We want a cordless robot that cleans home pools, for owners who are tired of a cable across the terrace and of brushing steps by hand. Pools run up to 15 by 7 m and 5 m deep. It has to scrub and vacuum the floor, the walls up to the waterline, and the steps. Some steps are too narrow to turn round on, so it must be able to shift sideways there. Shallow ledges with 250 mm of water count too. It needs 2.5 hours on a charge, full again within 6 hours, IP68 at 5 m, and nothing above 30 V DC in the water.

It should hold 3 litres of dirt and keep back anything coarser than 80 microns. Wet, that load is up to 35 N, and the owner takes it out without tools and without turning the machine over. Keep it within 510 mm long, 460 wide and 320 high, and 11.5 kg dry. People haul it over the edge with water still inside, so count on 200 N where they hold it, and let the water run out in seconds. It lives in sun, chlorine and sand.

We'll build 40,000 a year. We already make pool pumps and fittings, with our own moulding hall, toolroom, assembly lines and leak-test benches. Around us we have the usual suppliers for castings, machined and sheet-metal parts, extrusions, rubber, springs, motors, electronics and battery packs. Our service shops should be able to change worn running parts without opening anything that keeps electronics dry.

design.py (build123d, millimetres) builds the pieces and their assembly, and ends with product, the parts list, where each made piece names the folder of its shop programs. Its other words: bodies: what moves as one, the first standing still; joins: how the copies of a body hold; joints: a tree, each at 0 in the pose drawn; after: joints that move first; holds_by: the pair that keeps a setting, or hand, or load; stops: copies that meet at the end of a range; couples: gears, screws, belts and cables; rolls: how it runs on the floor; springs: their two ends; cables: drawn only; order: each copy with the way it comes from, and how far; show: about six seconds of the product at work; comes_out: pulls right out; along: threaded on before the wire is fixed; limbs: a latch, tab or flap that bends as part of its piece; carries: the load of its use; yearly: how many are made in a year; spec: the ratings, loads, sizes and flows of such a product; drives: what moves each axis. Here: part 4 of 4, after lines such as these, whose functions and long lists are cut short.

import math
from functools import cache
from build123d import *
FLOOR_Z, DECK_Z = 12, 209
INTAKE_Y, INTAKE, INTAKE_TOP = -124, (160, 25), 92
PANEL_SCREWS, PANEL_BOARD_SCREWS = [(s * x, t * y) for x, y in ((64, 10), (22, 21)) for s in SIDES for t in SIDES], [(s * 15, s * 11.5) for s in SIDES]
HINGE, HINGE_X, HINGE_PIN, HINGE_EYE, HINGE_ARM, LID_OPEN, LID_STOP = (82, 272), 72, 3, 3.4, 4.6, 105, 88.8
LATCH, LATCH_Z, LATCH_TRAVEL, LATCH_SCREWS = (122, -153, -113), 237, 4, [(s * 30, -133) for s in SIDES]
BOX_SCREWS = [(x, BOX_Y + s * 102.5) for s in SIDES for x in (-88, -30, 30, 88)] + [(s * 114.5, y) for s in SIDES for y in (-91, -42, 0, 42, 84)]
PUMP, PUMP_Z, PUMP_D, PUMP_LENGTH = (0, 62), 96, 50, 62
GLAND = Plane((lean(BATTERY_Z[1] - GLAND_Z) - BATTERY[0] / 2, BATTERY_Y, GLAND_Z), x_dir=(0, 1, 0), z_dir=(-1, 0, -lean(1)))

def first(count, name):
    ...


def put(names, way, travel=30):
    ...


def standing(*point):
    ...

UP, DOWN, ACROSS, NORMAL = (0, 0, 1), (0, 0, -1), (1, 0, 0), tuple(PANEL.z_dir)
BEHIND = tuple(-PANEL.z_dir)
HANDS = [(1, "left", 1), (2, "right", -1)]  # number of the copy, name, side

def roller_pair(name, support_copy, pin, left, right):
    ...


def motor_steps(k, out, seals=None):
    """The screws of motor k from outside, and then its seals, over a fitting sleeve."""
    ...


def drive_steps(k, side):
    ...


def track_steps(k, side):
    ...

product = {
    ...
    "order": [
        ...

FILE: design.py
        {"group": "motor unit", "steps": [
            {"put": ["Motor box-1"]},
            *(step for k, hand, s in HANDS for step in ({"put": [f"Gearmotor-{k}", f"Gearmotor shaft-{k}"], "path": [[-s * 30, 0, 0], [0, 0, 60]]}, *motor_steps(k, (s, 0, 0)))),
            put("Main board-1", UP, 60), put(first(4, "Board screw"), UP, 60), put("Desiccant-1", UP, 70), put("Box seal-1", UP), put("@box lid", UP, 60), put(first(len(BOX_SCREWS), "Box screw"), UP),
            put("Impeller-1", UP), put("Shaft screw-1", UP), put("Shroud-1", UP, 60), put(first(3, "Shroud screw"), UP, 100), put(first(2, "Jet duct"), UP, 60),
            put("Diverter pinion-1", UP, 110), put("Diverter-1", UP, 60)]},
        put("@motor unit", UP, 190), *(step for k, hand, s in HANDS for step in drive_steps(k, s)),
        put(first(4, "Mount screw"), DOWN, 70),  # last, once the two gears have lined the box up with their bushings
        {"group": "battery lid", "steps": [{"put": ["Battery lid-1"]}, put("Relief valve-1", UP), put("Battery nut-2", DOWN), put(first(2, "Pack pad"), DOWN)]},
        {"group": "battery", "steps": [{"put": ["Battery case-1"]}, put("Cable gland-1", tuple(GLAND.z_dir)), {"put": ["Battery nut-1"], "path": [list(-12 * GLAND.z_dir), [0, 0, 40]]},
                                       put("Battery pack-1", UP, 90), put("@battery lid", UP)]},
        put("@battery", UP, 110), put(first(2, "Battery screw"), DOWN, 100), put(first(2, "Plug"), UP, 90),
        {"group": "window", "steps": [{"put": ["Control window-1"]}, put("Key-1", BEHIND), put("Panel board-1", BEHIND), put(first(2, "Panel board screw"), BEHIND)]},
        {"group": "panel case", "steps": [{"put": ["Panel case-1"]}, put("Socket-3", BEHIND), put("Socket nut-3", NORMAL), put("Panel seal-1", NORMAL)]},
        {"group": "basket", "steps": [{"put": ["Basket-1"]}, put("Inlet flap-1", UP, 100), put(first(3, "Flap screw"), UP, 110), put("Filter mesh-1", UP, 120), put("Basket seal-1", UP), put("Basket cover-1", UP),
                                      put("Basket handle-1", UP), *(put(f"Basket pin-{k}", (s, 0, 0)) for k, hand, s in HANDS)]},
        {"group": "lid", "steps": [{"put": ["Lid-1"]}, put("Latch spring-1", UP), put("Latch-1", UP), put("Latch bolt-1", DOWN), put(first(2, "Latch screw"), DOWN),
                                   put("Outlet cover-1", UP, 40), *(put(f"Hinge pin-{k}", (s, 0, 0), 50) for k, hand, s in HANDS)]},
        {"group": "light bar", "steps": [{"put": ["Light bar-1"]}, put("LED strip-1", (0, 1, 0))]},
        {"group": "upper body", "steps": [
            {"put": ["Body-1"]}, put("@light bar", (0, -1, 0)), put(first(2, "Light bar screw"), (0, 1, 0)), put(first(2, "Charging contact"), UP, 70), put("Port cover-1", UP, 60),
            put("@window", NORMAL, 60), {"put": ["@panel case"], "path": [[8 * v for v in BEHIND], [0, 0, -90]]}, put(first(len(PANEL_SCREWS), "Panel screw"), BEHIND, 80), put("Plug-3", BEHIND, 70),
            put(first(2, "Float"), UP, 70), put(["Left side float-1", "Right side float-1"], UP, 70), put("@basket", UP, 200), {"put": ["@lid"], "path": [[0, 0, 0.1], [0, 3.6, 0], [0, 0, 70]]}, put(first(4, "Outlet screw"), DOWN, 170),
            put("Top surround-1", UP, 140), put(first(6, "Surround screw"), DOWN, 170), put("Handle-1", UP, 80), put(first(4, "Handle screw"), DOWN, 130), put("Grille-1", UP), put(first(2, "Grille screw"), UP)]},
        put("@upper body", UP, 120), put(first(4, "Body screw"), DOWN, 190),
        *roller_pair("front roller", "Front support-1", 1, (1, "Left brush-1"), (2, "Right brush-1")),
        *roller_pair("rear roller", "Rear support-1", 2, (3, "Rear brush-1"), (4, "Rear brush-2")),
        *(step for k, hand, s in HANDS for step in track_steps(k, s)),
    ],
    "rolls": {"along": [0, -1, 0], "wheels": [[f"{hand} rear wheel", f"Rear brush-{k}"] for k, hand, s in HANDS], "driven_by": "left rear wheel"},
    "carries": [{"on": ["Basket-1"], "newtons": 35}],  # full of wet debris
    "show": [
        {"move": {"key": 8}, "seconds": 0.2},
        {"move": {"key": 0}, "light": True, "seconds": 0.3},
        {"move": {"impeller": 360, "inlet flap": 60}, "seconds": 0.4},
        {"move": {"left wheel": 270, "right wheel": 270, "impeller": 2160}, "seconds": 1.8, "steady": True},
        {"move": {"left wheel": 400, "right wheel": 400, "impeller": 3240, "diverter": 90}, "seconds": 0.9, "steady": True},
        {"move": {"latch": LATCH_TRAVEL, "diverter": 0, "inlet flap": 0}, "seconds": 0.4},
        {"move": {"lid": LID_OPEN}, "seconds": 0.8},
        {"move": {"basket handle": 90}, "seconds": 0.4},
        {"move": {"basket": 190}, "seconds": 1.1},
    ],
    "spec": {"grams": 10000, "volts": 21.6, "watts": 68, "ip": 68, "run_hours": 2.5, "depth_m": 5,
             "loads": [{"on": "Handle-1", "newtons": 200, "way": [0, -0.9, 0.4], "at": standing(0, -191, 262)}],  # lifted out with the water in it
             "flows": [{"of": "water", "bar": 0.02, "in": standing(0, INTAKE_Y, FLOOR_Z + 5), "out": standing(*PUMP, 255), "open": {"inlet flap": 60}, "bore": 10}]},
}
